**Hand-over note: visit to a data-centre operator**

They fit and swap heavy 19-inch equipment in long aisles. Today four people lift each chassis, and the safety officer has stopped that. They want a hand-pushed electric lifter with a platform: load low, push it along the aisle, park beside the rack, raise the chassis and move it across onto its rails. We expect to sell 300 a year.

**Load and reach**
- Heaviest chassis 260 kg, 482.6 mm over its ears.
- Lowest slot 200 mm above the floor, highest 2,400 mm.
- Once parked, the load must move at least 130 mm towards a rack on either side.
- Full lift within 60 s.
- On a level floor it must hold 125% of its rated load at full height without tipping or bending permanently.

**Getting there**
- Doors are 800 mm wide and 2,000 mm high. The lift car is 1,400 mm deep.
- One person pushes it, so they ask for 230 kg at most, empty.
- It must park with one foot, from behind.

**Power**
- No cable in the aisle while working. 40 full lifts between charges, recharged within 6 hours from their standard IEC C13 cords.

**Safety**
- The load stays up if power fails, and one person can then bring it down.
- It refuses to lift an overload.
- It stops lowering if the platform lands on something.
- Nobody standing behind can reach the moving parts.

**Surroundings**
- Clean, dry, indoors, 15 to 35 °C. No fluid that could leak over live equipment.

**Price**
- To meet their budget we need a works cost near €5,000.

## Design

**What the aisle asks for**

I rate the lifter at 300 kg, which leaves room above the 260 kg chassis. The proof load is then 375 kg, or 3.68 kN. Three cases size the structure: the proof load at full height, the same load moved fully sideways, and one suspension member carrying everything.

**1. Stand alongside the rack, with legs under the load**

The base lies along the aisle and the platform moves across it. The load's centre is 280 mm ahead of the mast's front. A counterweighted base pivoting there would need 375 × 280 / 450 = 233 kg centred 450 mm behind it, which is the whole mass allowance. I run two legs forward instead. The front castors' swivels are 570 mm ahead of the mast's front, so the load always lies between the axles.

Each leg is a 4 mm folded shell on a 6 mm web, making a closed box 70 mm high. The platform's arms run between the legs.

**2. Reach 2,400 mm, yet pass a 2,000 mm door**

A screw lifting the platform directly needs at least 2,200 mm of stroke and won't pass the door. A hydraulic ram could drive a doubling mast, but brings oil over live equipment. I use a two-stage mast: a ball screw raises the inner mast, and two ropes over sheaves in its head raise the carriage twice as far. The 1,145 mm stroke between limit switches gives 2,290 mm at the platform.

**3. Size the drive for twice the load**

The empty carriage weighs an estimated 356 N. At rated load the ropes put 2 × (2,943 + 356) = 6.6 kN on the mast. Its own weight and friction bring the thrust to about 7.3 kN.

- **Screw:** 25 × 10 mm. With a root of about 21 mm and 1,190 mm between bearing and nut, it buckles near 14 kN, taken as pinned at both ends. A 20 mm screw, root about 16.5 mm, would buckle near 5.3 kN.
- **Motor:** 7,300 × 10 / (2π × 0.9) = 13 N m. A 24 V worm gear motor gives 22 N m at 150 rpm, or 25 mm/s at the mast.
- **Holding:** the proof load turns the screw back with less than 14 N m; the spring-applied brake holds 40 N m. It has a hand release, and a hexagon on the motor's tail winds the load down.
- **Alignment:** the nut pushes through a rubber pad and can float 1.5 mm sideways, so the screw doesn't guide the mast.

**4. Keep a tall mast straight at a modest price**

Rolled mast sections with machined tracks would run more closely, but €5,000 doesn't allow them in both stages. The outer uprights are folded from 5 mm sheet, 116 mm deep. The inner ones are drawn 80 × 55 × 6 mm channels.

Precision goes only where it counts. Track rollers at the top of each outer upright are set against a steel rail. The foot rollers have 1.5 mm play in the folded channel, and the carriage rollers 0.6 mm in the drawn one. Acetal faces take side thrust, shimmed to 0.2 mm.

The proof load and carriage put about 1,340 N m on the inner mast. Even all of it on one upright's 26,500 mm³ is 51 MPa, so overall bending doesn't set these sections. Local bending of the flanges under the rollers isn't shown, and must be worked out before release: the screw pushes 93 mm behind the mast's axis, so the foot rollers share (1,340 + 8,800 × 0.093) / 0.415 = 5.2 kN.

**5. Two ropes, and what happens when they go slack**

Each 5 mm rope is rated at 16 kN. One alone would carry 3.3 kN at rated load, a factor of 4.8. The fixed ends are anchored on a 15 mm crossmember.

A 92 N spring pulls each anchor down when its rope loses tension. The anchor then tips a weighted arm off a switch, which blocks lowering.

**6. Refuse an overload by feeling torque**

The motor hangs on the screw, and its torque arm is held by a 109 N spring at 120 mm, or 13 N m. At about 15 N m, near 120% of rated load, the arm opens a switch that blocks lifting.

**7. Move the load across, not the machine**

The 440 × 510 mm top slides 150 mm each way on two profile rails. A sprung rod locks it in slots 75 mm apart. The top is 10 mm aluminium, 6 kg against 17.6 kg in steel, and every kilogram here counts twice at the screw.

**8. Park with one foot**

A loop behind the base turns one hexagon shaft through both rear castors. Down locks wheels and swivels, level frees them, up locks the swivels in line.

On free wheels a raised load tips too easily, so lifting is blocked until the loop is down. A striker welded to its near hub closes a switch in the last 5° of the 25° swing.

**9. Batteries and guarding**

Two 12 V, 33 Ah lead-acid batteries weigh 20.4 kg. Lithium would be lighter, but the cost aim decides against it. A wire guard, with a polycarbonate screen behind its wider gaps, closes the fixed mast off from the operator. The raised inner mast stays open above it.

**Making 300 a year**

- **Frame, panels and covers:** laser-cut, folded, welded and powder-coated. This needs no dedicated forming tools. Inside radii are at least the sheet thickness.
- **Thick plates:** laser-cut, drilled and tapped. The crossmember's seats are masked, because paint would let the joint settle.
- **Inner mast channels, beams and arms:** sawn stock, drilled or bored. The bearers' seats are milled after welding, so the slides lie level.
- **Rollers, sheaves and axles:** turned. Each roller's tread and bearing seat are cut in one chucking.
- **Bought:** screw, bearings, motor, castors, slides, ropes, batteries, charger, controller and switches.

**Order of assembly**

1. Weld and coat the frame, inner mast and carriage.
2. Fit castors, brake loop, shaft and brake switch.
3. Fit rails, foot rollers, nut and screw to the inner mast; lower it into the frame.
4. Fit motor, overload trip, crossmember with its slack-rope trip, track rollers and side pads.
5. Run in the carriage; fit head, sheaves and ropes; equalise the ropes, then fit the cap.
6. Fit slides, top and lock.
7. Fit electrics, batteries, guard and covers.
8. Proof-load each unit, set the overload trip and try the slack-rope trip.

**Check against the brief**

| Target | Verdict |
|---|---|
| 260 kg chassis | Not shown yet: rated 300 kg, which rests on the flange sum and the 125% test |
| 482.6 mm over ears | Met: 37 mm left to the carriage's cheeks |
| Slots at 200 and 2,400 mm | Met: 176 to 2,466 mm |
| 130 mm sideways | Met: 150 mm each way |
| Lift within 60 s | Met by calculation: 1,145 / 25 = 46 s |
| 125% at full height | To be tested, once the roller flanges are worked out. Fully sideways, the load moves the common centre 375 × 150 / 625 = 90 mm; the wheels stand at least 242 mm out |
| Door 800 × 2,000 mm | Met: 660 mm wide, 789 mm with the rear wheels swung out; 1,794 mm high |
| Lift car 1,400 mm | Met: 1,210 mm with the front wheels swung forward |
| 230 kg | Missed: about 250 kg, and more with the changes below. Without its 20.4 kg of batteries it would be at the limit, and those changes would still take it over: will the buyer accept that? |
| One-foot parking | Met by layout; pedal effort to be tested |
| 40 lifts, 6 h recharge | To be tested. About 20 A for 46 s is 0.26 Ah a lift, so 10 Ah; 33 Ah at 8 A takes 4.1 h plus the final taper |
| C13 cord | Met: C14 inlet, for charging only; in the aisle it runs on its batteries |
| Holds and lowers without power | To be tested |
| Overload, landing on something | To be tested |
| Guarded from behind | Missed above 1,694 mm, where the raised mast and its ropes are open; below that, finger access to be tested. A roll-up screen, drawn up by the mast's head, must cover them from behind and still pass the door when lowered; a stiff one would come down on the slack-rope trip |
| No leaking fluid | Met: no hydraulics, sealed batteries; the worm gearbox sits below the lowest slot |
| Indoors, 15 to 35 °C | Not shown: the charger and controller sit behind closed covers, and their heat must be measured at 35 °C |
| €5,000 | Not costed; every piece must be priced before release. Folded uprights, stock sections and lead-acid batteries serve it |

**Trade-offs and hazards**

- With 300 kg at full height it tips sideways at an estimated 7° if its wheels are swung in, and sooner with the top moved across. It must be wheeled with the platform low. The brake switch keeps the platform from being raised on free wheels, but nothing stops the loop from being released under a raised load. A latch must hold the loop down until the platform is fully lowered.
- The carriage has no catch of its own; either rope must hold alone, and the shock as the other parts is still to be worked out. The single screw, nut, key and gearbox have nothing behind them, so the inner mast needs a catch to the frame.
- The slack-rope trip acts only once the obstacle carries the load and about half the carriage's weight. That would crush a hand or foot, so touch-sensitive edges under the platform and its arms must stop lowering first. They must give by more than the stopping distance, yet clear the cheeks, 8 mm beneath the top, as it moves across; both are to be tested.
- A wheel left swung out keeps the base away from the rack.

The model that follows has no brake latch, touch-sensitive edges, mast catch or rising screen yet. All four hold up its release; the weight waits only for the buyer's answer.

design.py (build123d, millimetres) builds the pieces and their assembly, and ends with product, the parts list, where each made piece names the folder of its shop programs. Its other words: bodies: what moves as one, the first standing still; joins: how the copies of a body hold; joints: a tree, each at 0 in the pose drawn; stops: copies that meet at the end of a range; couples: gears, screws, belts and cables; followers: pushed along until they touch; springs: their two ends; cables: drawn only; order: each copy with the way it comes from, and how far; show: about six seconds of the product at work; carries: the load of its use; yearly: how many are made in a year; spec: the ratings, loads, sizes and flows of such a product. Part 1 of 4:

FILE: design.py
"""Electric server lifter, 300 kg: a ball screw raises the inner mast, and two ropes double its travel at the platform."""
from math import asin, cos, degrees, pi, radians, sin, sqrt, tan

from build123d import *


SIDES = (-1, 1)  # near, far
X, Y, Z = Vector(1, 0, 0), Vector(0, 1, 0), Vector(0, 0, 1)
LOW, HIGH = (Align.CENTER, Align.CENTER, Align.MIN), (Align.CENTER, Align.CENTER, Align.MAX)
CLEARANCE = {3: 3.4, 4: 4.5, 5: 5.5, 6: 6.6, 8: 9, 10: 11}  # holes for screws; tapped holes are drawn at the thread's size
LARGE_WASHER = (10.5, 30, 2.5)  # ISO 7093 M10
SUNK = 2.24  # head of an ISO 10642 screw, in diameters
PLAY, SHIM, PAD_SHIM = 0.2, (10.1, 16, 0.5), 0.8  # at each side-thrust face; shims set it, and take up wear
TIGHT_BORE, TIGHT_SHAFT = 0.015, 0.01  # bearing seats: M7 in the housing, k5 on the shaft
THICK = 15  # plate of the crossmember, its ledges and the rope lug

# Base
HALF_W, GROUND, LEG_TOP, BEVEL = 325, 40, 110, 25
FRAME_Y, WEB_T, SHELL_T, SEAM = 255, 6, 4, 1
KNEE_X, HEEL_X, REAR_X, SEAT_Z, DECK_Z = 2, 248, 490, 166, 230
TOE_X, TOE_KNEE, TOE_Z, TOE_W, TOE_T, TOE_R, TOE_DROP = -618, -500, 140, 85, 12, 20, 96
TOE_HOLE, TOE_HOLE_PITCH, TOE_HOLE_AT = 5.5, (18, 28), 32
BLANKS = [(-361, 61), (222, 61)]  # M6 screws that blank two spare holes a side, and carry nothing
WEB_SLOTS, WEB_SLOT = [(-380, 84), (-236, 84)], (32, 6)  # they locate the webs in the welding jig
CASTOR_PLATE, CASTOR_HOLES = (100, 85, 4), (80, 60)
FRONT_WHEEL, REAR_WHEEL, TRAIL, TREAD_W, FORK_W, FORK_TOP, AXLE_D = 100, 125, 40, 38, 46, 13, 10
FRONT_SWIVEL, REAR_SWIVEL = (112, 62), (228, 285)
REAR_CASTOR_X, SOCKET = 435, 60
STEM_D, STEM_H, STEM_SCREW_Z, CAM_D = 32, 50, 208, 20  # central-locking castor stem
BRAKE_Z, HEX, HEX_HOLE, BRAKE_SWING = 184, 12, 15, 25
LOOP_D, LOOP_Y, LOOP_X, LOOP_R = 16, 192, 543, 35
HUB_D, HUB_L, HUB_GRIP, HUB_PLAY = 30, 77, 28, 2
STRIKER, STRIKER_SWITCH = (26, 20, 6), (21.5, 17.5)  # reach from the shaft, width, thickness; the switch's place beside the shaft

# Mast
MAST_X, MAST_TOP = 60, 1695
OUTER_D, OUTER_W, OUTER_T = 116, 40, 5
INNER_D, INNER_W, INNER_T, INNER_Z, INNER_TOP = 80, 55, 6, 1190, 2896
RAIL_W, RAIL_T, RAIL_PITCH, RAIL_SCREWS, RAIL_FIRST, RAIL_END = 20, 15, 160, 10, 2882, 18
RAIL_SINK = 0.5  # the screws' heads lie under the face that the carriage's buttons slide on
GUIDE_Z, GUIDE_BORE, GUIDE_D, GUIDE_W, GUIDE_SHOULDER = 1670, 15, 40, 15.9, 1.5  # track roller LR5202
GUIDE_GROOVE, GUIDE_CLIP, GUIDE_END = (14.3, 1.1), (1, 3.6, 2.2, 1.7, 3.3), 2.2  # DIN 471 15 x 1
PAD_Z, PAD, PAD_SCREWS, PAD_PLATE, PAD_PLATE_HOLES = 1610, (70, 36, 10), 54, (92, 64, 4), (76, 48)
STROKE, OVERRUN = 1155, 10
REST_ROOM, HEAD_ROOM = 5, 15  # the carriage's steel stops lie this far beyond, for the buffers' squeeze and rope stretch
FOOT_Z, FOOT_SHOULDER, LIP = 1255, 3, 2
FOOT_PLAY, ROLLER_PLAY = 1.5, 0.6  # of the rollers in the folded and welded channel, and in the drawn one
B6004, B6204 = (20, 42, 12), (20, 47, 14)  # bore, outside, width
AXLE_COLLAR, AXLE_SPIGOT, AXLE_STUD, AXLE_STUD_L, AXLE_END, RELIEF = 26, 14, 12, 20, 2.6, (9.4, 3)
CLIP_GROOVE, AXLE_CLIP = (19, 1.3), (1.2, 4, 2.6, 2, 3.6)  # DIN 471 20 x 1.2: thickness, lugs, back, holes and gap
BORE_GROOVE, BORE_CLIP_T, BORE_END = (2.5, 1.85), 1.75, 4  # DIN 472 42 and 47 x 1.75: over the bore, wide; bore past the bearing
ROLLER_CLIP, SHEAVE_CLIP = (5.9, 4.1, 7.1), (6.4, 4.4, 7.3)  # their lugs, back and gap
FOOT_BUTTON, CARRIAGE_BUTTON, BUTTON_SHANK = (18, 2.7), (36, 6), (10, 6)  # the wide one bridges the rail screws
HEAD_T, HEAD_Z, HEAD_EAR, HEAD_SCREW = 10, 2828, (30, 2930), (202, 2875)
CAP_D, CAP_Z, CAP_TOP, CAP_T, CAP_SCREW_Z, STRAP = 92, 2906, 2936, 2, 2918, (22, 40, 3)
HEAD_HOLES = (110, (2849, 2863, 2877))
HEAD_SEAT, HEAD_FLOAT, HEAD_ROOT = 7, 0.5, 6  # seats and end float of the sheave axles; room for the channel's root radii
SHEAVE_Y, SHEAVE_PITCH, SHEAVE_D, ROPE_D, GROOVE_R = 70, 100, 108, 5, 2.75
KEEPER_GAP = 2  # from the sheaves' rims to the cap, which keeps a slack rope in its groove
ROPE_STUD, ROPE_SLEEVE, ROPE_TAILS = (10, 90), (9, 45), (48, 25)  # the studs reach under crossmember and lug

# Drive
SCREW_D, LEAD, THREAD_L, COLLAR, DRIVE_END, KEY, KEY_Z = 25, 10, 1310, (28, 5), (18, 100), (28, 6), 134
THRUST, THRUST_PCD, THRUST_SEAT, SHAFT_HOLE, SHAFT_NUT = (20, 68, 28), 53, (70, 1), 36, (32, 10)  # flanged screw bearing 20 x 68
STEADY, STEADY_BORE, STEADY_SCREWS = (50, 90, 6), 28, 64  # it only catches the screw's free end if that whips
NUT_D, NUT_L, NUT_FLANGE, NUT_PCD, NUT_ANGLES = 40, 85, (62, 48, 12), 51, (45, 90, 135, 225, 270, 315)  # DIN 69051 nut 25 x 10
NUT_PLATE, NUT_PAD, PAD_SQUEEZE, FLOAT_SCREWS = (64, 130, 15), 10, 0.5, 96  # the nut pushes through rubber, and takes no guiding load
FLOAT_HOLES = (14, 46, 65)  # in the tie, with room round the shoulder screws, the nut and its flange
FLOAT_SCREW, PIVOT_SCREW = (10, 20, 8, 13, 16, 7), (6, 10, 5, 9.5, 10, 4.5)  # ISO 7379: shoulder, thread and head, each across and long
BOX, TIE, BOX_T, BOX_R, BEAM_TOP, TIE_L, DOUBLER = (100, 60), (90, 50), 8, 12, 220, 390, (8, 50, 160)
GEAR_D, GEAR_Z, GEAR_H, MOTOR_Y, MOTOR_D, MOTOR_L = 100, 72, 84, 40, 80, 230
END_HOLE, END_FLOOR, SHAFT_THREAD = (8, 18), 8, (14, 2)  # the end screw holds the motor up; the nut's thread runs out inside the bearing
BUFFER_D, BUFFER_H, BUFFER_STUD, BUFFER_Y = 50, 50, 28, 150
LIMIT, LIMIT_AT, LIMIT_SCREWS = (40, 16, 20), (170, 95), 30
LEVER_L, LEVER_Z, LEVER_ROLLER, LEVER_FREE = 50, 12, 12, 65  # it folds flat, far below the squeezed buffers
LEDGE_L, LEDGE_Y, LEDGE_SCREWS, FINGER_W, CROSS_X = 62, 203, [(133, 214), (168, 214)], 32, (44, 84, 202)

# Overload trip: the motor hangs on the screw, and its torque arm leaves a lug and trips a switch at 120% of the rated load
TORQUE_ARM, TORQUE_AT, TORQUE_LUG, TORQUE_SWING, OVERLOAD_Y = (12, 36), (-120, 135), (40, 45, 10), 1.8, -88
OVERLOAD_SPRING, OVERLOAD_L = (2.5, 22.5, 5, 40), 29  # wire, outside, coils, free length; fitted length
SLEEVE, SLEEVE_FLANGE = (10.5, 16, 25), (24, 3)

# Slack-rope trip: a weight holds the arm's tail on the switch, until a spring pulls either anchor down on the yoke
WEIGHT, WEIGHT_AT, TRIP_KNEE, TAIL_Z, TRIP_W, TRIP_T, TRIP_Y = (80, 20), (178, 1570), (130, 1580), 1497, 22, 5, 55
SWITCH, SWITCH_HOLES, PLUNGER = (28, 42, 16), (20, 30), (6, 10, 6)  # the plunger: across, proud, travel
ANCHOR_SPRING, ANCHOR_DROP, TRIP_SWING, TRIP_PUSH = (2.2, 22, 5, 40), 3, 7, 3
YOKE_T, YOKE_GAP, YOKE_X, YOKE_HOLE, PIVOT_X, EAR_W = 3, 6, (48, 86, 120), 14, 96, 20
MOUNT_T, MOUNT_W, NOTCH_X, WEIGHT_SCREWS = 4, 30, 140, 20

# Carriage and platform
CHEEK_Y, CHEEK_T, CHEEK_X, CHEEK_Z, HORN = 170, 10, (-2, 96), 2378, (22, 2867)
NOSE_X, NOSE_Z, NOSE_R = -120, (2356, 2448), 25
ROLLER_Z, RIB, RIB_OVER = (2460, 2620, 2778), (72, 18, 4), 18
STOP_BLOCK, STOP_Z, STOP_SCREWS, STOP_SCREW_Z, STOP_PIN = (50, 36, 20), 2366, 22, 2391, (12, 187)
CARRIER, CARRIER_T, CARRIER_Z, BACK_T, BACK_X, BACK_TOP = 40, 3, 2440, 3, 5, 2850
TUBE_X, TUBE_D, TUBE_T, TUBE_L, TUBE_HOLE = -83, 50, 5, 494, 50.3
ARM, ARM_T, ARM_X, ARM_Y, ARM_Z, ARM_MITRE, ARM_NOSE = (40, 60), 3, (-451, -47), 225, 2398, 40, 43
TOP, TOP_X, TOP_Z = (440, 510, 10), -280, 2456
SLIDE_X, SLIDE_L, SLIDE_PITCH, SLIDE_HOLES, SLIDE_RAIL, SLIDE_H = (-390, -160), 500, 60, 9, 15, 24  # profile rail 15
BLOCK_Y, BLOCK_HOLES = 65, (38, 30)
BEARER_W, BEARER_H, BEARER_T, BLOCK_SEAT = 80, 45, 5, (70, 1)  # all four seats are milled level after welding
SHIFT, LOCK_SLOTS, LOCK_SLOT, LOCK_Z, LOCK_PULL, LOCK_PIN, LOCK_NECK = 150, 5, (20, 17), 2403, 8, 16, 10
HANGER_X, HANGER_T, HANGER_SCREWS, SPRING_L = (-491, -433), 4, 70, 34
LOCK_STUD, LOCK_RELIEF, SPRING = (8, 14), (6.2, 2), (1.2, 15, 6, 42)  # spring: wire, outside, coils, free length
KNOB_D, KNOB_L = 30, 58

# Housing
PANEL_T, PANEL_Y, PANEL_TOP, PANEL_FOOT, SPLAY, RAKE, FLANGE = 4, 245, 1693, 400, 11, 7.6, 30
FLANGES_Z = [(236, 925), (1005, 1632)]
HANDLE_D, HANDLE_T, HANDLE_R, HANDLE = 25, 2, 75, [(190, 1676), (326, 1578), (450, 1093), (272, 926)]
GUARD_T, GUARD_Z, GUARD_SCREWS = 2, (1000, 1632), (1025, 1400, 1605)
SCREEN_T = 2  # a sheet behind the wide wires keeps fingers from the tie
WIDE_WIRES, CLOSE_WIRES = (1027, 18, 24, 372), (1446, 15, 12, 404)  # lowest wire, count, pitch, length
WIRE_D, WIRE_LAP, HOLDER, HOLDER_AT, HOLDER_LIP = 4, 8, (66, 56, 27), (70, 1198), 15
BRIDGE_T, BRIDGE_X, BRIDGE_FOOT, BRIDGE_SCREW = 2, 124, 30, (144, 180)
COVER_T, COVER_INSET, COVER_Z, COVER_SEAM, COVER_SCREWS, COVER_TAB = 1.5, 20, 290, 800, (256, 750, 850), 40
CREASE, CREASE_APEX, CREASE_R = (46, 51), 170, 5  # the corner facets at the seam, and the height where they run out
WINDOW, WINDOW_Z, WINDOW_HOLES, WINDOW_OPENING = (196, 86, 3), 614, (180, 70), (160, 56)
CONSOLE_Z, CONSOLE_TILT, CONSOLE_T, UPSTAND = 870, 20, 2, (160, 997)
UPSTAND_SCREW = (30, 975)
CONTROLS = {"stop": (-40, 0, 22), "lever": (-101, -122, 22), "isolator": (-130, 128, 40), "breaker": (-72, -98, 12),
            "gland": (-153, -66, 16)}
INLET_AT, INLET_CUT, INLET_SCREWS = (369, 835), (27.5, 20), 40  # IEC 60320 C14
TRAY_T, TRAY_X, TRAY_Z, TRAY_TOP, TRAY_LIP, TRAY_SCREWS = 4, 221, 296, 880, (132, 322), (120, 310)
ROOF_LIP = 170  # the tray's wall folds over the electrics and up behind the console, and so closes them in
BATTERY, BATTERY_PLAY, GROMMET_AT = (130, 195, 160), 3.5, (262, 150)
BRACKET_W, BRACKET_T, BRACKET_LIP, BRACKET_SCREWS = 100, 2, 36, (70, 239)
FOAM, FOAM_GAP, SIDE_FOAM = (20, 12), 8, 5  # squeezed by a third, it takes up the batteries' scatter
CHARGER, CHARGER_Z, CONTROLLER, CONTROLLER_Z = (180, 100, 60), 610, (180, 90, 50), 750
TRAY_EARTH, PANEL_EARTHS, EARTH_STUD = (-150, 730), [(415, 835), (400, 740)], 12  # on the tray, the console and the cover
CLIP_X, CLIP_Z, CABLE_CLIP = 200, (1480, 1400, 1180, 960), (20, 12, 8)  # the upper switches' leads, clear of the tie
REMOTE, REMOTE_AT, REMOTE_TILT = (58, 108, 20), (240, 1263), 17

# Worked out
SOCKET_BORE, NUT_HOLE, SPACER_BORE, HEX_BORE, STOP_HOLE = STEM_D + 0.5, NUT_D + 0.5, B6204[0] + 0.25, HEX + 0.2, STOP_PIN[0] + 0.2
WEB_Y = FRAME_Y + WEB_T
MAST_REAR = MAST_X + OUTER_D / 2
INNER_Y = FRAME_Y - PAD_SHIM - PAD[2] - PLAY - RAIL_T
INNER_GAP = INNER_D - 2 * INNER_T
HEAD_X = (INNER_GAP - HEAD_T) / 2
GUIDE_X = (RAIL_W + GUIDE_D) / 2 + 0.1
RAIL_Z = [RAIL_FIRST - k * RAIL_PITCH for k in range(RAIL_SCREWS)]
AXLE_TIP = B6004[2] + AXLE_END
CARRIAGE_SHOULDER = INNER_Y - INNER_T - PLAY - CARRIAGE_BUTTON[1] - SHIM[2] - AXLE_TIP - CHEEK_Y
FOOT_ROLLER, CARRIAGE_ROLLER = OUTER_D - 2 * OUTER_T - FOOT_PLAY, INNER_GAP - ROLLER_PLAY
FRONT_CASTOR = Vector(TOE_X + CASTOR_PLATE[0] / 2, HALF_W - TOE_W / 2, TOE_Z - TOE_T)
REAR_CASTOR_Y = WEB_Y + SOCKET / 2
BEAM_X, SCREW_X = MAST_REAR + BOX[0] / 2, MAST_X + INNER_D / 2 + DOUBLER[0] + TIE[0] / 2
BEAM_Z, TIE_Z = BEAM_TOP - BOX[1], BEAM_TOP + BUFFER_H + STROKE
CROSS_Z, NUT_Z = TIE_Z + TIE[1] + OVERRUN + BUFFER_H, TIE_Z + TIE[1] - BOX_T - NUT_PAD + PAD_SQUEEZE - NUT_PLATE[2]
THRUST_Z = BEAM_TOP - THRUST_SEAT[1]
SCREW_Z = THRUST_Z + THRUST[2] + COLLAR[1]
NUT_THREAD = (THRUST_Z - SCREW_Z - SHAFT_THREAD[0], THRUST_Z - SCREW_Z + SHAFT_THREAD[1])
LEVER_TRIP = degrees(asin((BUFFER_H + OVERRUN - LEVER_Z - LEVER_ROLLER / 2) / LEVER_L))
YOKE_Z, PIVOT_Z = CROSS_Z + THICK + YOKE_GAP + YOKE_T, CROSS_Z + THICK / 2
TAIL = (CROSS_X[2] + MOUNT_T + SWITCH[2] / 2, TAIL_Z)
SHEAVE_Z, SHEAVE_W = CAP_TOP - CAP_T - KEEPER_GAP - SHEAVE_D / 2, B6204[2] + 2 * BORE_END
STOP_PIN_Z = STOP_Z - STROKE - REST_ROOM - STOP_PIN[0] / 2
FIXED_Y, HANGING_Y = SHEAVE_Y + SHEAVE_PITCH / 2, SHEAVE_Y - SHEAVE_PITCH / 2
EAR_Y = FIXED_Y + FINGER_W / 2 + 1 + YOKE_T
BEARER_Z, LOCK_PITCH = TOP_Z - SLIDE_H, 2 * SHIFT / (LOCK_SLOTS - 1)
BATTERY_X = [TRAY_X + BATTERY_PLAY + k * BATTERY[0] for k in (0.5, 1.5)]
HANGER_MID, HANGER_W, HANGER_HOLES = sum(HANGER_X) / 2, 2 * (ARM_Y - SHIFT) - ARM[0], (LOCK_NECK + 0.25, LOCK_PIN + 0.25)
RAKE_OUT = Vector(cos(radians(RAKE)), 0, sin(radians(RAKE)))


def at(point, way, across=None):
    """A place whose z axis points along way."""
    return Plane(point, x_dir=across, z_dir=way).location


def toe_x(z):
    return TOE_KNEE + TOE_Z - z


def knee_x(z):
    return KNEE_X + z - LEG_TOP


def rake_x(z, lift=0):
    return PANEL_FOOT - (z - DECK_Z) * tan(radians(RAKE)) + lift / RAKE_OUT.X


def panel_y(x, inset=0):
    return PANEL_Y - (x - MAST_REAR) * tan(radians(SPLAY)) - inset / cos(radians(SPLAY))


def on_panel(x, z, inset=0, side=1):
    return Vector(x, side * panel_y(x, inset), z)


def panel_out(side):
    return Vector(sin(radians(SPLAY)), side * cos(radians(SPLAY)), 0)


def on_rake(z, inset, side=1, lift=0):
    return on_panel(rake_x(z), z, inset, side) + lift * RAKE_OUT


def flip(points):
    return [Vector(p.X, -p.Y, p.Z) for p in map(Vector, points)]


def fold(t, *facets, crease=None):
    """Sheet t thick behind flat facets, bent wherever a facet shares an edge with an earlier one.
    The inside radius is t, or crease at outside corners. The first facet runs anticlockwise, seen from outside."""
    facets = [[Vector(p) for p in f] for f in facets]
    sides = lambda f: list(zip(f, f[1:] + f[:1]))
    normal = lambda f: sum((a.cross(b) for a, b in sides(f)), Vector()).normalized()
    in_line = lambda a, b, *points: all((p - a).cross((b - a).normalized()).length < 1e-4 for p in points)
    shares = lambda a, b, c, d: in_line(a, b, c, d) and abs(a + b - c - d) < abs(b - a) + abs(d - c) - 1
    bends, setback = [], {}
    for j, child in enumerate(facets[1:], 1):
        i, m, (a, b) = next((i, m, e) for i in range(j) for m, e in enumerate(sides(facets[i]))
                            if any(shares(*e, *s) for s in sides(child)))
        if any(shares(a, b, c, d) and (d - c).dot(b - a) > 0 for c, d in sides(child)):
            child.reverse()
        n = next(n for n, s in enumerate(sides(child)) if shares(a, b, *s))
        out, way = normal(facets[i]), (b - a).normalized()
        angle, sign = out.get_angle(normal(child)), 1 if out.cross(normal(child)).dot(way) > 0 else -1
        radius = t + (crease or t) if sign > 0 else t
        setback[i, m] = setback[j, n] = radius * tan(radians(angle / 2))
        bends.append((i, m, j, n, way, out, angle, sign, radius))
    flats = []
    for i, f in enumerate(facets):
        inward = [normal(f).cross(b - a).normalized() for a, b in sides(f)]
        moves = [(inward[m - 1], inward[m], setback.get((i, (m - 1) % len(f)), 0), setback.get((i, m), 0)) for m in range(len(f))]
        flats.append([p + (u * (s - r * u.dot(v)) + v * (r - s * u.dot(v))) / (1 - u.dot(v) ** 2) for p, (u, v, s, r) in zip(f, moves)])
    with BuildPart() as sheet:
        for f in flats:
            extrude(Face(Wire.make_polygon(f)), t, dir=-normal(f))
        for i, m, j, n, way, out, angle, sign, radius in bends:
            start = flats[i][m]
            ends = sorted((p - start).dot(way) for p in sides(flats[i])[m] + sides(flats[j])[n])
            a, b = start + way * ends[1], start + way * ends[2]
            revolve(Face(Wire.make_polygon([a, b, b - out * t, a - out * t])), Axis(a - out * sign * radius, way * sign), angle)
    return sheet.part


def channel(t, length, *corners, radius=None):
    """A strip bent along a middle line in x and z, length long in y."""
    with BuildPart() as strip:
        with BuildSketch(Plane.XZ):
            with BuildLine():
                FilletPolyline(*corners, radius=(radius or t) + t / 2)
            trace(line_width=t)
        extrude(amount=length / 2, both=True)
    return strip.part


def box_tube(w, h, t, r, length):
    """Rectangular tube along y."""
    with BuildPart() as tube:
        with BuildSketch(Plane.XZ):
            RectangleRounded(w, h, r)
            RectangleRounded(w - 2 * t, h - 2 * t, r - t, mode=Mode.SUBTRACT)
        extrude(amount=length / 2, both=True)
    return tube.part


def turned(*corners):
    """A half section of (diameter, z) corners, revolved about z."""
    with BuildPart() as piece:
        with BuildSketch(Plane.XZ):
            Polygon(*[(d / 2, z) for d, z in corners], align=None)
        revolve(axis=Axis.Z)
    return piece.part


def rod(d, long):
    return turned((0, 0), (d, 0), (d, long), (0, long))


def ring(bore, outside, width):
    return turned((bore, 0), (outside, 0), (outside, width), (bore, width))


def coil(spring, fitted):
    wire, outside = spring[:2]
    return ring(outside - 2 * wire, outside, fitted)


def blind(d, depth):
    """A drilled hole with its point, down from z = 0."""
    return turned((0, 0), (d, 0), (d, -depth), (0, -depth - 0.3 * d))

# ---- Welded frame. Folded pieces keep the frame's origin: on the floor, under the middle of the mast's front.

def make_side_web():
    under = DECK_Z - SHELL_T
    with BuildPart() as web:
        with BuildSketch(Plane.XZ):
            Polygon((toe_x(GROUND), GROUND), (HEEL_X, GROUND), (HEEL_X + SEAT_Z - GROUND, SEAT_Z), (REAR_X - SHELL_T, SEAT_Z),
                    (REAR_X - SHELL_T, under), (knee_x(under), under), (KNEE_X, LEG_TOP), (toe_x(LEG_TOP), LEG_TOP), align=None)
            with Locations((REAR_CASTOR_X, BRAKE_Z)):
                Circle(HEX_HOLE / 2, mode=Mode.SUBTRACT)
            with Locations((REAR_CASTOR_X, STEM_SCREW_Z)):
                Circle(CLEARANCE[8] / 2, mode=Mode.SUBTRACT)
            with Locations(*WEB_SLOTS):
                SlotOverall(*WEB_SLOT, mode=Mode.SUBTRACT)
            with Locations(*[(p.position.X, p.position.Z) for p in switch_holes(SWITCHES[2])]):  # the far web's stay spare
                Circle(4 / 2, mode=Mode.SUBTRACT)
        extrude(amount=WEB_T / 2, both=True)
    return web.part


def make_far_leg_shell():
    front, ridge, waist = toe_x(LEG_TOP - SHELL_T), HALF_W - BEVEL, LEG_TOP - BEVEL
    top = [(front, ridge, LEG_TOP), (KNEE_X, ridge, LEG_TOP)]
    middle = [(toe_x(waist) + SHELL_T, HALF_W, waist), (KNEE_X + BEVEL, HALF_W, waist)]
    foot = [(toe_x(GROUND), HALF_W, GROUND), (KNEE_X + LEG_TOP - GROUND, HALF_W, GROUND)]
    to_web = lambda edge: edge + [(x, WEB_Y, z) for x, _, z in edge[::-1]]
    with BuildPart() as shell:
        add(fold(SHELL_T, middle + foot[::-1], top + middle[::-1], to_web(top), to_web(foot)))
        with Locations(at((BLANKS[0][0], HALF_W, BLANKS[0][1]), Y)):
            Hole(6 / 2, SHELL_T)
    return shell.part

def make_near_leg_shell():
    return mirror(make_far_leg_shell(), Plane.XZ)


def make_far_haunch_shell():
    under, ridge, waist = DECK_Z - SHELL_T, HALF_W - BEVEL, LEG_TOP - BEVEL
    mitre = KNEE_X + LEG_TOP - GROUND  # butt-welded to the leg's shell, which carries the leg's moment across it
    slope = [(KNEE_X, ridge, LEG_TOP), (knee_x(under), ridge, under)]
    crease = [(KNEE_X + BEVEL, HALF_W, waist), (knee_x(under) + 2 * BEVEL, HALF_W, under)]
    heel, seat = (HEEL_X, HALF_W, GROUND), (HEEL_X + SEAT_Z - GROUND, HALF_W, SEAT_Z)
    face = crease + [(REAR_X, HALF_W, under), (REAR_X, HALF_W, SEAT_Z), seat, heel, (mitre, HALF_W, GROUND)]
    inward = lambda edge, y=WEB_Y: edge + [(x, y, z) for x, _, z in edge[::-1]]
    with BuildPart() as shell:
        add(fold(SHELL_T, face, slope + crease[::-1], inward(slope), inward(face[2:4], PANEL_Y - WEB_T),
                 inward([seat, (HEEL_X + SHELL_T, HALF_W, GROUND + SHELL_T)]), inward([(HEEL_X - SHELL_T, HALF_W, GROUND), face[-1]])))
        with Locations(at((BLANKS[1][0], HALF_W, BLANKS[1][1]), Y)):
            Hole(6 / 2, SHELL_T)
        with Locations(at((REAR_CASTOR_X, HALF_W, BRAKE_Z), Y)):
            Hole(HEX_HOLE / 2, SHELL_T)
    return shell.part


def make_near_haunch_shell():
    return mirror(make_far_haunch_shell(), Plane.XZ)


def make_deck():
    front, inner = MAST_REAR + SEAM, 2 * SHELL_T
    with BuildPart() as deck:
        with BuildSketch():
            Polygon((front, panel_y(front, inner)), (REAR_CASTOR_X, panel_y(REAR_CASTOR_X)), (REAR_X, PANEL_Y - WEB_T), (REAR_X, HALF_W),
                    (front + 2 * BEVEL, HALF_W), (front, HALF_W - BEVEL), align=None)
        extrude(amount=SHELL_T / 2, both=True)
    return deck.part


def make_toe():
    flat, heel = TOE_KNEE - FRONT_CASTOR.X, TOE_T / 2 * tan(radians(45 / 2))
    slope = Vector(1, 0, -1).normalized()
    end = Vector(flat + TOE_DROP, 0, TOE_T - TOE_DROP) + slope.cross(Y) * -TOE_T / 2
    with BuildPart() as toe:
        add(channel(TOE_T, TOE_W, (-CASTOR_PLATE[0] / 2, TOE_T / 2), (flat - heel, TOE_T / 2), (end.X, end.Z), radius=TOE_R))
        fillet(toe.edges().filter_by(Axis.Z).group_by(Axis.X)[0], 6)
        with GridLocations(*CASTOR_HOLES, 2, 2):
            Hole(8 / 2, TOE_T)
        with Locations(at(Vector(flat, 0, TOE_T) + slope * (TOE_HOLE_AT - 6), X + Z, slope)), GridLocations(*TOE_HOLE_PITCH, 2, 2):
            Hole(TOE_HOLE / 2, 1.5 * TOE_T)
    return toe.part


def make_castor_socket():
    with BuildPart() as socket:
        Box(SOCKET, SOCKET, DECK_Z - SHELL_T - SEAT_Z, align=LOW)
        Hole(SOCKET_BORE / 2)
        with Locations(at((0, 0, BRAKE_Z - SEAT_Z), Y)):
            Hole(HEX_HOLE / 2)
        with Locations(at((0, 0, STEM_SCREW_Z - SEAT_Z), Y)):
            Hole(CLEARANCE[8] / 2)
    return socket.part


def make_outer_upright():
    half, middle = (OUTER_D - OUTER_T) / 2, (MAST_TOP + GROUND) / 2
    with BuildPart() as upright:
        add(channel(OUTER_T, MAST_TOP - GROUND, (-half, -OUTER_W), (-half, -OUTER_T / 2), (half, -OUTER_T / 2), (half, -OUTER_W)))
        with BuildSketch():
            with Locations((0, GUIDE_Z - middle)), GridLocations(2 * GUIDE_X, 0, 2, 1):
                Circle(CLEARANCE[10] / 2)
            with Locations((0, PAD_Z - middle)):
                RectangleRounded(PAD[0] + 1, PAD[1] + 1, 6)
                with GridLocations(*PAD_PLATE_HOLES, 2, 2):
                    Circle(5 / 2)
        extrude(amount=-OUTER_T, mode=Mode.SUBTRACT)
    return upright.part


def make_drive_beam():
    middle, top = Pos(BEAM_X, 0, BEAM_TOP - BOX[1] / 2).inverse(), BOX[1] / 2
    with BuildPart() as beam:
        add(box_tube(*BOX, BOX_T, BOX_R, 2 * FRAME_Y))
        with Locations((SCREW_X - BEAM_X, 0, top)):
            CounterBoreHole(SHAFT_HOLE / 2, THRUST_SEAT[0] / 2, THRUST_SEAT[1])
            with Locations(*THRUST_HOLES):
                Hole(6 / 2, BOX_T)
            with GridLocations(0, 2 * BUFFER_Y, 1, 2):
                Hole(10 / 2, BOX_T)
        with Locations(*[middle * p for p in limit_holes(LIMITS[0]) + switch_holes(SWITCHES[0])]):
            Hole(4 / 2, BOX_T)
    return beam.part


def make_torque_lug():
    with BuildPart() as lug:
        Box(*TORQUE_LUG, align=(Align.CENTER, Align.MAX, Align.MAX))
        with Locations((0, TORQUE_AT[1] - BEAM_Z, 0)):
            Hole(10 / 2)
    return lug.part


def make_far_side_panel():
    front, corner = MAST_REAR + PANEL_T * sin(radians(SPLAY)), 12
    outline = [(front, DECK_Z), (front, PANEL_TOP), (rake_x(PANEL_TOP) - 1.5 * corner, PANEL_TOP),
               (rake_x(PANEL_TOP - corner), PANEL_TOP - corner), (PANEL_FOOT, DECK_Z)]
    flanges = [[on_rake(z0, 0), on_rake(z1, 0), on_rake(z1, FLANGE), on_rake(z0, FLANGE)] for z0, z1 in FLANGES_Z]
    with BuildPart() as panel:
        add(fold(PANEL_T, [on_panel(*p) for p in outline], *flanges))
        with Locations(*[at(guard_screw(z, 1), RAKE_OUT) for z in GUARD_SCREWS], *[at(cover_screw(z, 1), RAKE_OUT) for z in COVER_SCREWS]):
            Hole(4 / 2, PANEL_T + SCREEN_T + GUARD_T)
    return panel.part


def make_near_side_panel():
    return mirror(make_far_side_panel(), Plane.XZ)


def guard_screw(z, side):
    return on_rake(z, 17, side, SCREEN_T + GUARD_T)


def cover_screw(z, side):
    return on_rake(z, 12, side, COVER_T)


def make_ledge():
    rear = MAST_REAR + LEDGE_L
    with BuildPart() as ledge:
        with BuildSketch():
            Polygon((MAST_REAR, LEDGE_Y), (rear, LEDGE_Y), (rear, panel_y(rear, PANEL_T)), (MAST_REAR, panel_y(MAST_REAR, PANEL_T)),
                    align=None)
            with Locations(*LEDGE_SCREWS):
                Circle(10 / 2, mode=Mode.SUBTRACT)
        extrude(amount=THICK / 2, both=True)
    return ledge.part


def make_battery_tray():
    lip, step = REAR_X - COVER_T - TRAY_T, rake_x(TRAY_Z) - 12
    wide, narrow = panel_y(TRAY_X, PANEL_T), TRAY_LIP[0]
    half = [(lip, narrow, TRAY_Z), (step, narrow + 18, TRAY_Z), (step, panel_y(step, PANEL_T), TRAY_Z), (TRAY_X, wide, TRAY_Z)]
    wall = lambda x, y, z: [(x, -y, TRAY_Z), (x, y, TRAY_Z), (x, y, z), (x, -y, z)]
    edge = [(rake_x(z, COVER_T - CONSOLE_T), z) for z in (TRAY_TOP, UPSTAND[1])]
    roof, upstand = [on_panel(x, TRAY_TOP, PANEL_T) for x in (TRAY_X, edge[0][0])], [(x, ROOF_LIP, z) for x, z in edge]
    with BuildPart() as tray:
        add(fold(TRAY_T, half + flip(half[::-1]), wall(TRAY_X, wide, TRAY_TOP), wall(lip, narrow, TRAY_LIP[1]),
                 roof + flip(roof[::-1]), upstand + flip(upstand[::-1])))
        with Locations(*[p * Pos(0, 0, -TRAY_T) for p in UNIT_SCREWS], *LIP_SCREWS, *UPSTAND_SCREWS, *BATTERY_SCREWS):
            Hole(4 / 2, 2 * TRAY_T)
        with Locations(*GROMMETS):
            Hole(25 / 2, TRAY_T)
    return tray.part


def handle_corners():
    return [(x / cos(radians(SPLAY)), z) for x, z in HANDLE]


def bent_bar(corners, radius, d, wall=0):
    with BuildPart() as bar:
        with BuildLine() as path:
            FilletPolyline(*corners, radius=radius)
        with BuildSketch(Plane(corners[0], z_dir=Vector(corners[1]) - Vector(corners[0]))):
            Circle(d / 2)
            if wall:
                Circle(d / 2 - wall, mode=Mode.SUBTRACT)
        sweep(path=path.line)
    return bar.part


def make_handle():
    return bent_bar(handle_corners(), HANDLE_R, HANDLE_D, HANDLE_T)


# ---- Foot brake

def make_brake_shaft():
    with BuildPart() as shaft:
        with BuildSketch():
            RegularPolygon(HEX / 2, 6, major_radius=False)
        extrude(amount=HALF_W - SHELL_T, both=True)
    return shaft.part


def make_brake_hub():
    with BuildPart() as hub:
        add(rod(HUB_D, HUB_L))
        with Locations((0, 0, HUB_L)):
            add(blind(HEX_HOLE, HUB_L - HUB_GRIP), mode=Mode.SUBTRACT)
        with BuildSketch():
            RegularPolygon(HEX_BORE / 2, 6, major_radius=False)
        extrude(amount=HUB_GRIP, mode=Mode.SUBTRACT)
        with Locations(at((0, 0, HUB_GRIP / 2), Y)):
            Cylinder(6 / 2, HUB_D, align=LOW, mode=Mode.SUBTRACT)
    return hub.part


def loop_corners():
    reach = LOOP_X - REAR_CASTOR_X
    return [(HUB_D / 2, -LOOP_Y), (reach, -LOOP_Y), (reach, LOOP_Y), (HUB_D / 2, LOOP_Y)]


def make_brake_loop():
    return bent_bar(loop_corners(), LOOP_R, LOOP_D)


def make_brake_striker():  # it presses the brake switch once the loop is down
    long, wide, t = STRIKER
    with BuildPart() as striker:
        with BuildSketch():
            Rectangle(long, wide, align=(Align.MAX, Align.CENTER))
            Circle(HUB_D / 2, mode=Mode.SUBTRACT)
        extrude(amount=t / 2, both=True)
    return striker.part


# ---- Inner mast and its guides

def make_inner_upright():  # a drawn mast channel; its small root radii are left out
    with BuildPart() as upright:
        with BuildSketch():
            Rectangle(INNER_D, INNER_W, align=(Align.CENTER, Align.MIN))
            with Locations((0, INNER_T)):
                Rectangle(INNER_GAP, INNER_W, align=(Align.CENTER, Align.MIN), mode=Mode.SUBTRACT)
        extrude(amount=INNER_TOP - INNER_Z)
        with Locations(*[at((0, INNER_T, z - INNER_Z), Y) for z in RAIL_Z]):
            CounterSinkHole(CLEARANCE[6] / 2, SUNK * 6 / 2 + RAIL_SINK, INNER_T, 90)
        with Locations(at((0, 0, FOOT_Z - INNER_Z), Y)):
            Hole(AXLE_SPIGOT / 2, INNER_T)
        with Locations(at((0, INNER_Y - HEAD_SCREW[0], HEAD_SCREW[1] - INNER_Z), X)):
            Hole(CLEARANCE[10] / 2)
        with Locations(at((0, INNER_Y - STOP_PIN[1], STOP_PIN_Z - INNER_Z), X)):
            Hole(STOP_HOLE / 2)
    return upright.part


def make_stop_pin():  # the carriage rests on it while a rope is changed
    return rod(STOP_PIN[0], INNER_D)


def make_doubler():  # spreads the tie's moment over the upright's flange
    with BuildPart() as doubler:
        Box(*DOUBLER, align=(Align.MIN, Align.CENTER, Align.CENTER))
    return doubler.part


def make_guide_rail():
    with BuildPart() as rail:
        with Locations((0, 0, -RAIL_END)):
            Box(RAIL_W, RAIL_T, RAIL_FIRST - RAIL_Z[-1] + 2 * RAIL_END, align=LOW)
        with Locations(*[at((0, 0, z - RAIL_Z[-1]), Y) for z in RAIL_Z]):
            Hole(6 / 2, RAIL_T)
    return rail.part


def make_lower_tie():
    screws, body, flange = FLOAT_HOLES
    with BuildPart() as tie:
        add(box_tube(*TIE, BOX_T, BOX_R, TIE_L))
        with Locations((0, 0, -TIE[1] / 2)):
            Hole(flange / 2, BOX_T)
        with Locations((0, 0, TIE[1] / 2)):
            Hole(body / 2, BOX_T)
            with GridLocations(0, FLOAT_SCREWS, 1, 2):
                Hole(screws / 2, BOX_T)
    return tie.part


def make_nut_plate():
    with BuildPart() as plate:
        with BuildSketch():
            RectangleRounded(*NUT_PLATE[:2], 6)
            Circle(NUT_HOLE / 2, mode=Mode.SUBTRACT)
            with Locations(*NUT_HOLES):
                Circle(6 / 2, mode=Mode.SUBTRACT)
            with GridLocations(0, FLOAT_SCREWS, 1, 2):
                Circle(FLOAT_SCREW[2] / 2, mode=Mode.SUBTRACT)
        extrude(amount=NUT_PLATE[2])
    return plate.part


def make_nut_pad():  # nitrile, 70 Shore A
    with BuildPart() as pad:
        with BuildSketch():
            RectangleRounded(*NUT_PLATE[:2], 6)
            Circle(FLOAT_HOLES[1] / 2, mode=Mode.SUBTRACT)
            with GridLocations(0, FLOAT_SCREWS, 1, 2):
                Circle(FLOAT_HOLES[0] / 2, mode=Mode.SUBTRACT)
        extrude(amount=NUT_PAD)
    return pad.part


def make_head_plate():
    side, (ear, top) = INNER_Y - INNER_T - HEAD_ROOT, HEAD_EAR
    half = [(side, HEAD_Z), (side, INNER_TOP), (INNER_Y, INNER_TOP), (INNER_Y, top), (INNER_Y - ear, top),
            (INNER_Y - 2 * ear, INNER_TOP + 14)]
    with BuildPart() as plate:
        with BuildSketch():
            Polygon(*[(y, z - SHEAVE_Z) for y, z in half + [(-y, z) for y, z in half[::-1]]], align=None)
            with Locations(*[(s * HEAD_HOLES[0], z - SHEAVE_Z) for s in SIDES for z in HEAD_HOLES[1]]):
                Circle(CLEARANCE[4] / 2, mode=Mode.SUBTRACT)
            with Locations((0, HEAD_SCREW[1] - SHEAVE_Z)), GridLocations(2 * HEAD_SCREW[0], 0, 2, 1):
                Circle(10 / 2, mode=Mode.SUBTRACT)
        extrude(amount=HEAD_T / 2, both=True)
        with Locations((0, 0, HEAD_T / 2)), GridLocations(2 * SHEAVE_Y, 0, 2, 1):
            Hole(SPACER_BORE / 2, HEAD_SEAT)
        with Locations(*[at((s * INNER_Y, CAP_SCREW_Z - SHEAVE_Z, 0), s * X) for s in SIDES]):
            add(blind(5, 14), mode=Mode.SUBTRACT)
    return plate.part


def make_cap():
    x, y, drop, corner = CAP_D / 2, INNER_Y + CAP_T, CAP_Z - CAP_TOP, CAP_T + 0.3
    skirt = lambda a, b: [(*a, 0), (*b, 0), (*b, drop), (*a, drop)]
    with BuildPart() as cap:
        add(fold(CAP_T, [(-x, -y, 0), (x, -y, 0), (x, y, 0), (-x, y, 0)],
                 *[skirt((corner - x, s * y), (x - corner, s * y)) for s in SIDES],
                 *[skirt((s * x, corner - y), (s * x, y - corner)) for s in SIDES]))
        with Locations(*[at((s * HEAD_X, 0, CAP_SCREW_Z - CAP_TOP), Y) for s in SIDES]):
            Hole(CLEARANCE[5] / 2)
    return cap.part


def make_cap_strap():
    w, long, t = STRAP
    return channel(t, w, (-long, t / 2), (t / 2, t / 2), (t / 2, CAP_Z - CAP_TOP))


def make_pad_plate():
    with BuildPart() as plate:
        with BuildSketch():
            RectangleRounded(*PAD_PLATE[:2], 5)
            with GridLocations(*PAD_PLATE_HOLES, 2, 2):
                Circle(CLEARANCE[5] / 2, mode=Mode.SUBTRACT)
            with GridLocations(PAD_SCREWS, 0, 2, 1):
                Circle(4 / 2, mode=Mode.SUBTRACT)
        extrude(amount=PAD_PLATE[2])
    return plate.part


def make_side_pad():
    with BuildPart() as pad:
        with BuildSketch():
            RectangleRounded(*PAD[:2], 6)
        extrude(amount=-PAD[2])
        with GridLocations(PAD_SCREWS, 0, 2, 1):
            CounterSinkHole(CLEARANCE[4] / 2, SUNK * 4 / 2, PAD[2], 90)
    return pad.part


def make_pad_shim():
    with BuildPart() as shim:
        with BuildSketch():
            RectangleRounded(*PAD[:2], 6)
            with GridLocations(PAD_SCREWS, 0, 2, 1):
                Circle(CLEARANCE[4] / 2, mode=Mode.SUBTRACT)
        extrude(amount=-PAD_SHIM)
    return shim.part


def make_guide_axle():  # it is pushed up to the rail within its clearance hole, and clamped there
    seat, clip, (root, wide) = GUIDE_BORE + TIGHT_SHAFT, GUIDE_SHOULDER + GUIDE_W, GUIDE_GROOVE
    tip = clip + GUIDE_END
    return turned((10, 0), (20, 0), (20, GUIDE_SHOULDER), (seat, GUIDE_SHOULDER), (seat, clip), (root, clip), (root, clip + wide),
                  (seat, clip + wide), (seat, tip - 0.3), (seat - 0.6, tip), (10, tip))


def stub_axle(shoulder, grip):
    """A stud through a wall grip thick, a shoulder, and a seat for a 6004 bearing with its circlip."""
    seat, neck, clip, tip = B6004[0] + TIGHT_SHAFT, 1 - grip, shoulder + B6004[2], shoulder + AXLE_TIP
    end, spigot = neck - AXLE_STUD_L, AXLE_SPIGOT + 0.03
    with BuildPart() as axle:
        add(turned((0, end), (AXLE_STUD - 2.4, end), (AXLE_STUD, end + 1.2), (AXLE_STUD, neck - RELIEF[1]), (RELIEF[0], neck - RELIEF[1]),
                   (RELIEF[0], neck), (spigot - 1, neck), (spigot, neck + 0.5), (spigot, 0), (AXLE_COLLAR, 0), (AXLE_COLLAR, shoulder),
                   (seat, shoulder), (seat, clip), (CLIP_GROOVE[0], clip), (CLIP_GROOVE[0], clip + CLIP_GROOVE[1]),
                   (seat, clip + CLIP_GROOVE[1]), (seat, tip - 0.4), (seat - 0.8, tip), (0, tip)))
        with Locations((0, 0, tip)):
            add(blind(BUTTON_SHANK[0], BUTTON_SHANK[1] + 1), mode=Mode.SUBTRACT)
    return axle.part

def make_foot_axle():
    return stub_axle(FOOT_SHOULDER, INNER_T)


def make_carriage_axle():
    return stub_axle(CARRIAGE_SHOULDER, CHEEK_T)


def bearing_seat(bearing, floor, back):
    """Corners of a bore from its mouth inward: a circlip groove, the seat down to floor, and a lip that ends at back."""
    (_, outside, width), (over, wide) = bearing, BORE_GROOVE
    seat, clip, mouth = outside - TIGHT_BORE, floor + width, floor + width + BORE_END
    return [(seat + 1, mouth), (seat, mouth - 0.5), (seat, clip + wide), (outside + over, clip + wide), (outside + over, clip),
            (seat, clip), (seat, floor), (seat - 6, floor), (seat - 6, back)]


def roller(d):
    w = B6004[2] + BORE_END  # the large chamfer clears the inside corner of the channel
    return turned((d - 2, -LIP), (d, 1 - LIP), (d, w - 3), (d - 6, w), *bearing_seat(B6004, 0, -LIP))


def make_foot_roller():
    return roller(FOOT_ROLLER)


def make_carriage_roller():
    return roller(CARRIAGE_ROLLER)


def button(across, high):
    d, long, lead = BUTTON_SHANK[0] + 0.08, BUTTON_SHANK[1], high / 3
    return turned((0, -long), (d - 1, -long), (d, 0.5 - long), (d, 0), (across, 0), (across, high - lead), (across - 2 * lead, high),
                  (0, high))


def make_foot_button():
    return button(*FOOT_BUTTON)


def make_carriage_button():
    return button(*CARRIAGE_BUTTON)

def make_sheave():
    edge, root = SHEAVE_W / 2, (SHEAVE_PITCH - ROPE_D) / 2
    with BuildPart() as sheave:
        add(turned((SHEAVE_D - 2, -edge), (SHEAVE_D, 1 - edge), (SHEAVE_D, edge - 1), (SHEAVE_D - 2, edge),
                   *bearing_seat(B6204, -B6204[2] / 2, -edge)))
        with BuildSketch(Plane.XZ), Locations((root + SHEAVE_W / 2, 0)):
            SlotOverall(SHEAVE_W, 2 * GROOVE_R)
        revolve(axis=Axis.Z, mode=Mode.SUBTRACT)
    return sheave.part


def make_sheave_axle():
    d, wall, seat = B6204[0] + TIGHT_SHAFT, INNER_GAP / 2 - HEAD_T - HEAD_FLOAT, B6204[2] / 2
    end = wall + HEAD_SEAT
    return turned((0, -end), (d - 1, -end), (d, 0.5 - end), (d, seat), (AXLE_COLLAR, seat), (AXLE_COLLAR, wall), (d, wall),
                  (d, end - 0.5), (d - 1, end), (0, end))


def make_sheave_spacer():
    return ring(SPACER_BORE, AXLE_COLLAR, INNER_GAP / 2 - HEAD_T - B6204[2] / 2 - HEAD_FLOAT)


# ---- Crossmember and trips

def make_crossmember():  # it anchors both ropes: its four class 10.9 screws clamp bare seats, with thread lock
    (tip, front, rear), side, ledge = CROSS_X, MAST_REAR + SEAM, MAST_REAR + LEDGE_L
    inner, outer = FIXED_Y - FINGER_W / 2, FIXED_Y + FINGER_W / 2
    half = [(rear, BUFFER_Y + 15), (ledge, LEDGE_Y - 10), (ledge, LEDGE_Y + 23), (side, LEDGE_Y + 23), (side, outer), (tip, outer),
            (tip, inner), (front, inner)]
    with BuildPart() as cross:
        with BuildSketch() as flat:
            Polygon(*half, *[(x, -y) for x, y in half[::-1]], align=None)
            fillet(flat.vertices(), 8)
            with Locations((NOTCH_X, TRIP_Y + (WEIGHT[1] - TRIP_T) / 2)):
                RectangleRounded(WEIGHT[0], WEIGHT[1] + TRIP_T + 6, 4, align=(Align.MIN, Align.CENTER), mode=Mode.SUBTRACT)
            for d, places in ((CLEARANCE[10], LEDGE_SCREWS), (CLEARANCE[10], [(MAST_X, FIXED_Y)]), (10, [(SCREW_X, BUFFER_Y)]),
                              (5, [BRIDGE_SCREW]), (6, [(SCREW_X, STEADY_SCREWS / 2)])):
                with Locations(*[(x, s * y) for x, y in places for s in SIDES]):
                    Circle(d / 2, mode=Mode.SUBTRACT)
            with Locations(LIMIT_AT), GridLocations(LIMIT_SCREWS, 0, 2, 1):
                Circle(4 / 2, mode=Mode.SUBTRACT)
            with Locations((SCREW_X, 0)):
                Circle(FLOAT_HOLES[1] / 2, mode=Mode.SUBTRACT)
        extrude(amount=THICK)
        with Locations(*[Pos(0, 0, -CROSS_Z) * p for p in PIVOTS]):
            add(blind(PIVOT_SCREW[2], 14), mode=Mode.SUBTRACT)
    return cross.part


def make_switch_mount():  # its neck passes beside the trip arm
    top, half, low = CROSS_Z + THICK - SWITCHES[1].position.Z, SWITCH[0] / 2 + 2, -SWITCH[1]
    with BuildPart() as mount:
        with BuildSketch() as flat:
            Polygon((-MOUNT_W, low), (half, low), (half, 0), (0, 0), (0, top), (-MOUNT_W, top), align=None)
            fillet(flat.vertices(), 2)
            with Locations(*switch_holes(Pos())):
                Circle(4 / 2, mode=Mode.SUBTRACT)
        extrude(amount=-MOUNT_T)
    return mount.part


def make_trip_yoke():
    (nose, front, rear), inner, low = YOKE_X, 2 * FIXED_Y - EAR_Y + 2 * YOKE_T, PIVOT_Z - EAR_W / 2
    half = [(x, y, YOKE_Z) for x, y in ((rear, EAR_Y), (nose, EAR_Y), (nose, inner), (front, inner))]
    ear = [(PIVOT_X + s * EAR_W / 2, EAR_Y, z) for s, z in ((-1, YOKE_Z), (1, YOKE_Z), (1, low), (-1, low))]
    with BuildPart() as yoke:
        add(fold(YOKE_T, half + flip(half[::-1]), ear, flip(ear)))
        with Locations((MAST_X, 0, YOKE_Z)), GridLocations(0, 2 * FIXED_Y, 1, 2):
            Hole(YOKE_HOLE / 2, YOKE_T)
        with Locations(at((PIVOT_X, 0, PIVOT_Z), Y)):
            Hole(PIVOT_SCREW[0] / 2 + 0.15)
    return yoke.part


def weight_holes():
    """On the trip arm's middle line, where that passes nearest to the weight's centre."""
    tail, way = Vector(TAIL), (Vector(TRIP_KNEE) - Vector(TAIL)).normalized()
    return [tail + way * ((Vector(WEIGHT_AT) - tail).dot(way) + s * WEIGHT_SCREWS / 2) for s in SIDES]


def make_trip_arm():
    with BuildPart() as arm:
        with BuildSketch():
            with Locations(TRIP_KNEE):
                Circle(TRIP_W / 2)
            with Locations((PIVOT_X, YOKE_Z)):
                Rectangle(YOKE_X[2] - PIVOT_X, TRIP_W / 2, align=Align.MIN)
            make_hull()
            SlotCenterPoint((Vector(TRIP_KNEE) + Vector(TAIL)) / 2, TAIL, TRIP_W)
            with Locations(TAIL):
                Circle(8 / 2, mode=Mode.SUBTRACT)
            with Locations(*weight_holes()):
                Circle(CLEARANCE[5] / 2, mode=Mode.SUBTRACT)
        extrude(amount=TRIP_T)
    return arm.part


def make_trip_weight():
    with BuildPart() as weight:
        Cylinder(WEIGHT[0] / 2, WEIGHT[1], align=HIGH)
        with Locations(*[p - Vector(WEIGHT_AT) for p in weight_holes()]):
            Hole(5 / 2)
    return weight.part


def make_spring_sleeve():  # it guides a spring, and takes the load once that is squeezed
    (bore, d, long), (flange, thick) = SLEEVE, SLEEVE_FLANGE
    return turned((bore, -thick), (flange, -thick), (flange, 0), (d, 0), (d, long), (bore, long))


def make_anchor_spring():  # 92 N, half the pull of the empty carriage on a rope
    return coil(ANCHOR_SPRING, SLEEVE[2])


def make_overload_spring():  # 109 N, set with its nut at the proof load
    return coil(OVERLOAD_SPRING, OVERLOAD_L)


def make_steady():
    with BuildPart() as steady:
        with BuildSketch():
            RectangleRounded(*STEADY[:2], 6)
            Circle(STEADY_BORE / 2, mode=Mode.SUBTRACT)
            with GridLocations(0, STEADY_SCREWS, 1, 2):
                Circle(CLEARANCE[6] / 2, mode=Mode.SUBTRACT)
        extrude(amount=STEADY[2])
    return steady.part


# ---- Carriage and platform

def make_cheek():
    (front, rear), (low, high), shelf = CHEEK_X, NOSE_Z, HEAD_Z - OVERRUN - HEAD_ROOM
    with BuildPart() as cheek:
        with BuildSketch(Plane.XZ) as flat:
            Polygon((rear, CHEEK_Z), (rear, shelf), (HORN[0], shelf), HORN, (front, HORN[1]), (front, high), (NOSE_X, high), (NOSE_X, low),
                    (front - CHEEK_Z + low, low), (front, CHEEK_Z), align=None)
            fillet(flat.vertices().filter_by(lambda v: v.X <= front + 1 and v.Y < high + 1), NOSE_R)
            with Locations((TUBE_X, ARM_Z)):
                Circle(TUBE_HOLE / 2, mode=Mode.SUBTRACT)
            with Locations(*[(MAST_X, z) for z in ROLLER_Z]):
                Circle(AXLE_SPIGOT / 2, mode=Mode.SUBTRACT)
            with Locations((MAST_X, STOP_SCREW_Z)), GridLocations(STOP_SCREWS, 0, 2, 1):
                Circle(CLEARANCE[6] / 2, mode=Mode.SUBTRACT)
        extrude(amount=CHEEK_T / 2, both=True)
    return cheek.part


def make_cheek_rib():
    long, wide, t = RIB
    with BuildPart() as rib:
        with BuildSketch():
            Polygon((0, 0), (long, 0), (long, wide / 2), (0, wide), align=None)
        extrude(amount=t / 2, both=True)
    return rib.part


def make_stop_block():
    with BuildPart() as block:
        with BuildSketch():
            RectangleRounded(*STOP_BLOCK[:2], 3)
            with Locations((0, STOP_SCREW_Z - STOP_Z - STOP_BLOCK[1] / 2)), GridLocations(STOP_SCREWS, 0, 2, 1):
                Circle(6 / 2, mode=Mode.SUBTRACT)
        extrude(amount=STOP_BLOCK[2])
    return block.part


def make_carrier_beam():
    return box_tube(CARRIER, CARRIER, CARRIER_T, 2 * CARRIER_T, 2 * (CHEEK_Y - CHEEK_T))


def make_back_plate():
    with BuildPart() as plate:
        Box(BACK_T, 2 * (CHEEK_Y - CHEEK_T), BACK_TOP - CARRIER_Z - CARRIER, align=(Align.MIN, Align.CENTER, Align.MIN))
    return plate.part


def make_rope_lug():
    with BuildPart() as lug:
        with BuildSketch():
            with Locations((20, 0)):
                RectangleRounded(70, 2 * HANGING_Y + 50, 8, align=(Align.MAX, Align.CENTER))
            with GridLocations(0, 2 * HANGING_Y, 1, 2):
                Circle(CLEARANCE[10] / 2, mode=Mode.SUBTRACT)
        extrude(amount=THICK)
    return lug.part


def make_cross_tube():
    return ring(TUBE_D - 2 * TUBE_T, TUBE_D, TUBE_L)


def make_arm():
    (w, h), front, rear = ARM, ARM_X[0] - TUBE_X, ARM_X[1] - TUBE_X
    with BuildPart() as arm:
        with Locations(Pos((front + rear) / 2, 0, 0) * Rot(0, 0, 90)):
            add(box_tube(w, h, ARM_T, 2 * ARM_T, rear - front))
        split(bisect_by=Plane((front + ARM_NOSE, 0, -h / 2), z_dir=(cos(radians(ARM_MITRE)), 0, sin(radians(ARM_MITRE)))))
        with Locations(at((0, 0, 0), Y)):
            Hole(TUBE_HOLE / 2)
    return arm.part


def make_bearer(milled=True):
    x, inner, outer, (seat, top) = BEARER_W / 2, ARM_Y - ARM[0] / 2, ARM_Y + ARM[0] / 2 - 2 * ARM_T, BLOCK_SEAT
    legs = [[(s * x, -inner, top), (s * x, inner, top), (s * x, inner, -BEARER_H), (s * x, -inner, -BEARER_H)] for s in SIDES]
    with BuildPart() as bearer:
        add(fold(BEARER_T, [(-x, -outer, top), (x, -outer, top), (x, outer, top), (-x, outer, top)], *legs))
        with GridLocations(0, 2 * BLOCK_Y, 1, 2):
            if milled:
                Box(BEARER_W, seat, top, align=LOW, mode=Mode.SUBTRACT)
            with GridLocations(*BLOCK_HOLES, 2, 2):
                Hole(CLEARANCE[5] / 2, BEARER_T)
        with BuildSketch(Plane.YZ), Locations((0, LOCK_Z - BEARER_Z)), GridLocations(LOCK_PITCH, 0, LOCK_SLOTS, 1):
            SlotOverall(*LOCK_SLOT, rotation=90)
        extrude(amount=x, both=True, mode=Mode.SUBTRACT)
    return bearer.part


def make_platform_top():  # carries 19 inch rack gear, 482.6 over its ears
    with BuildPart() as top:
        with BuildSketch():
            RectangleRounded(*TOP[:2], 4)
            with Locations(*[(x - TOP_X, 0) for x in SLIDE_X]), GridLocations(0, SLIDE_PITCH, 1, SLIDE_HOLES):
                Circle(4 / 2, mode=Mode.SUBTRACT)
            with Locations((HANGER_MID - TOP_X, 0)), GridLocations(0, HANGER_SCREWS, 1, 2):
                Circle(6 / 2, mode=Mode.SUBTRACT)
        extrude(amount=TOP[2])
    return top.part


def hanger_corners():
    half, low = (HANGER_X[1] - HANGER_X[0] - HANGER_T) / 2, LOCK_Z - LOCK_PIN - TOP_Z
    return [(-half, low), (-half, -HANGER_T / 2), (half, -HANGER_T / 2), (half, low)]
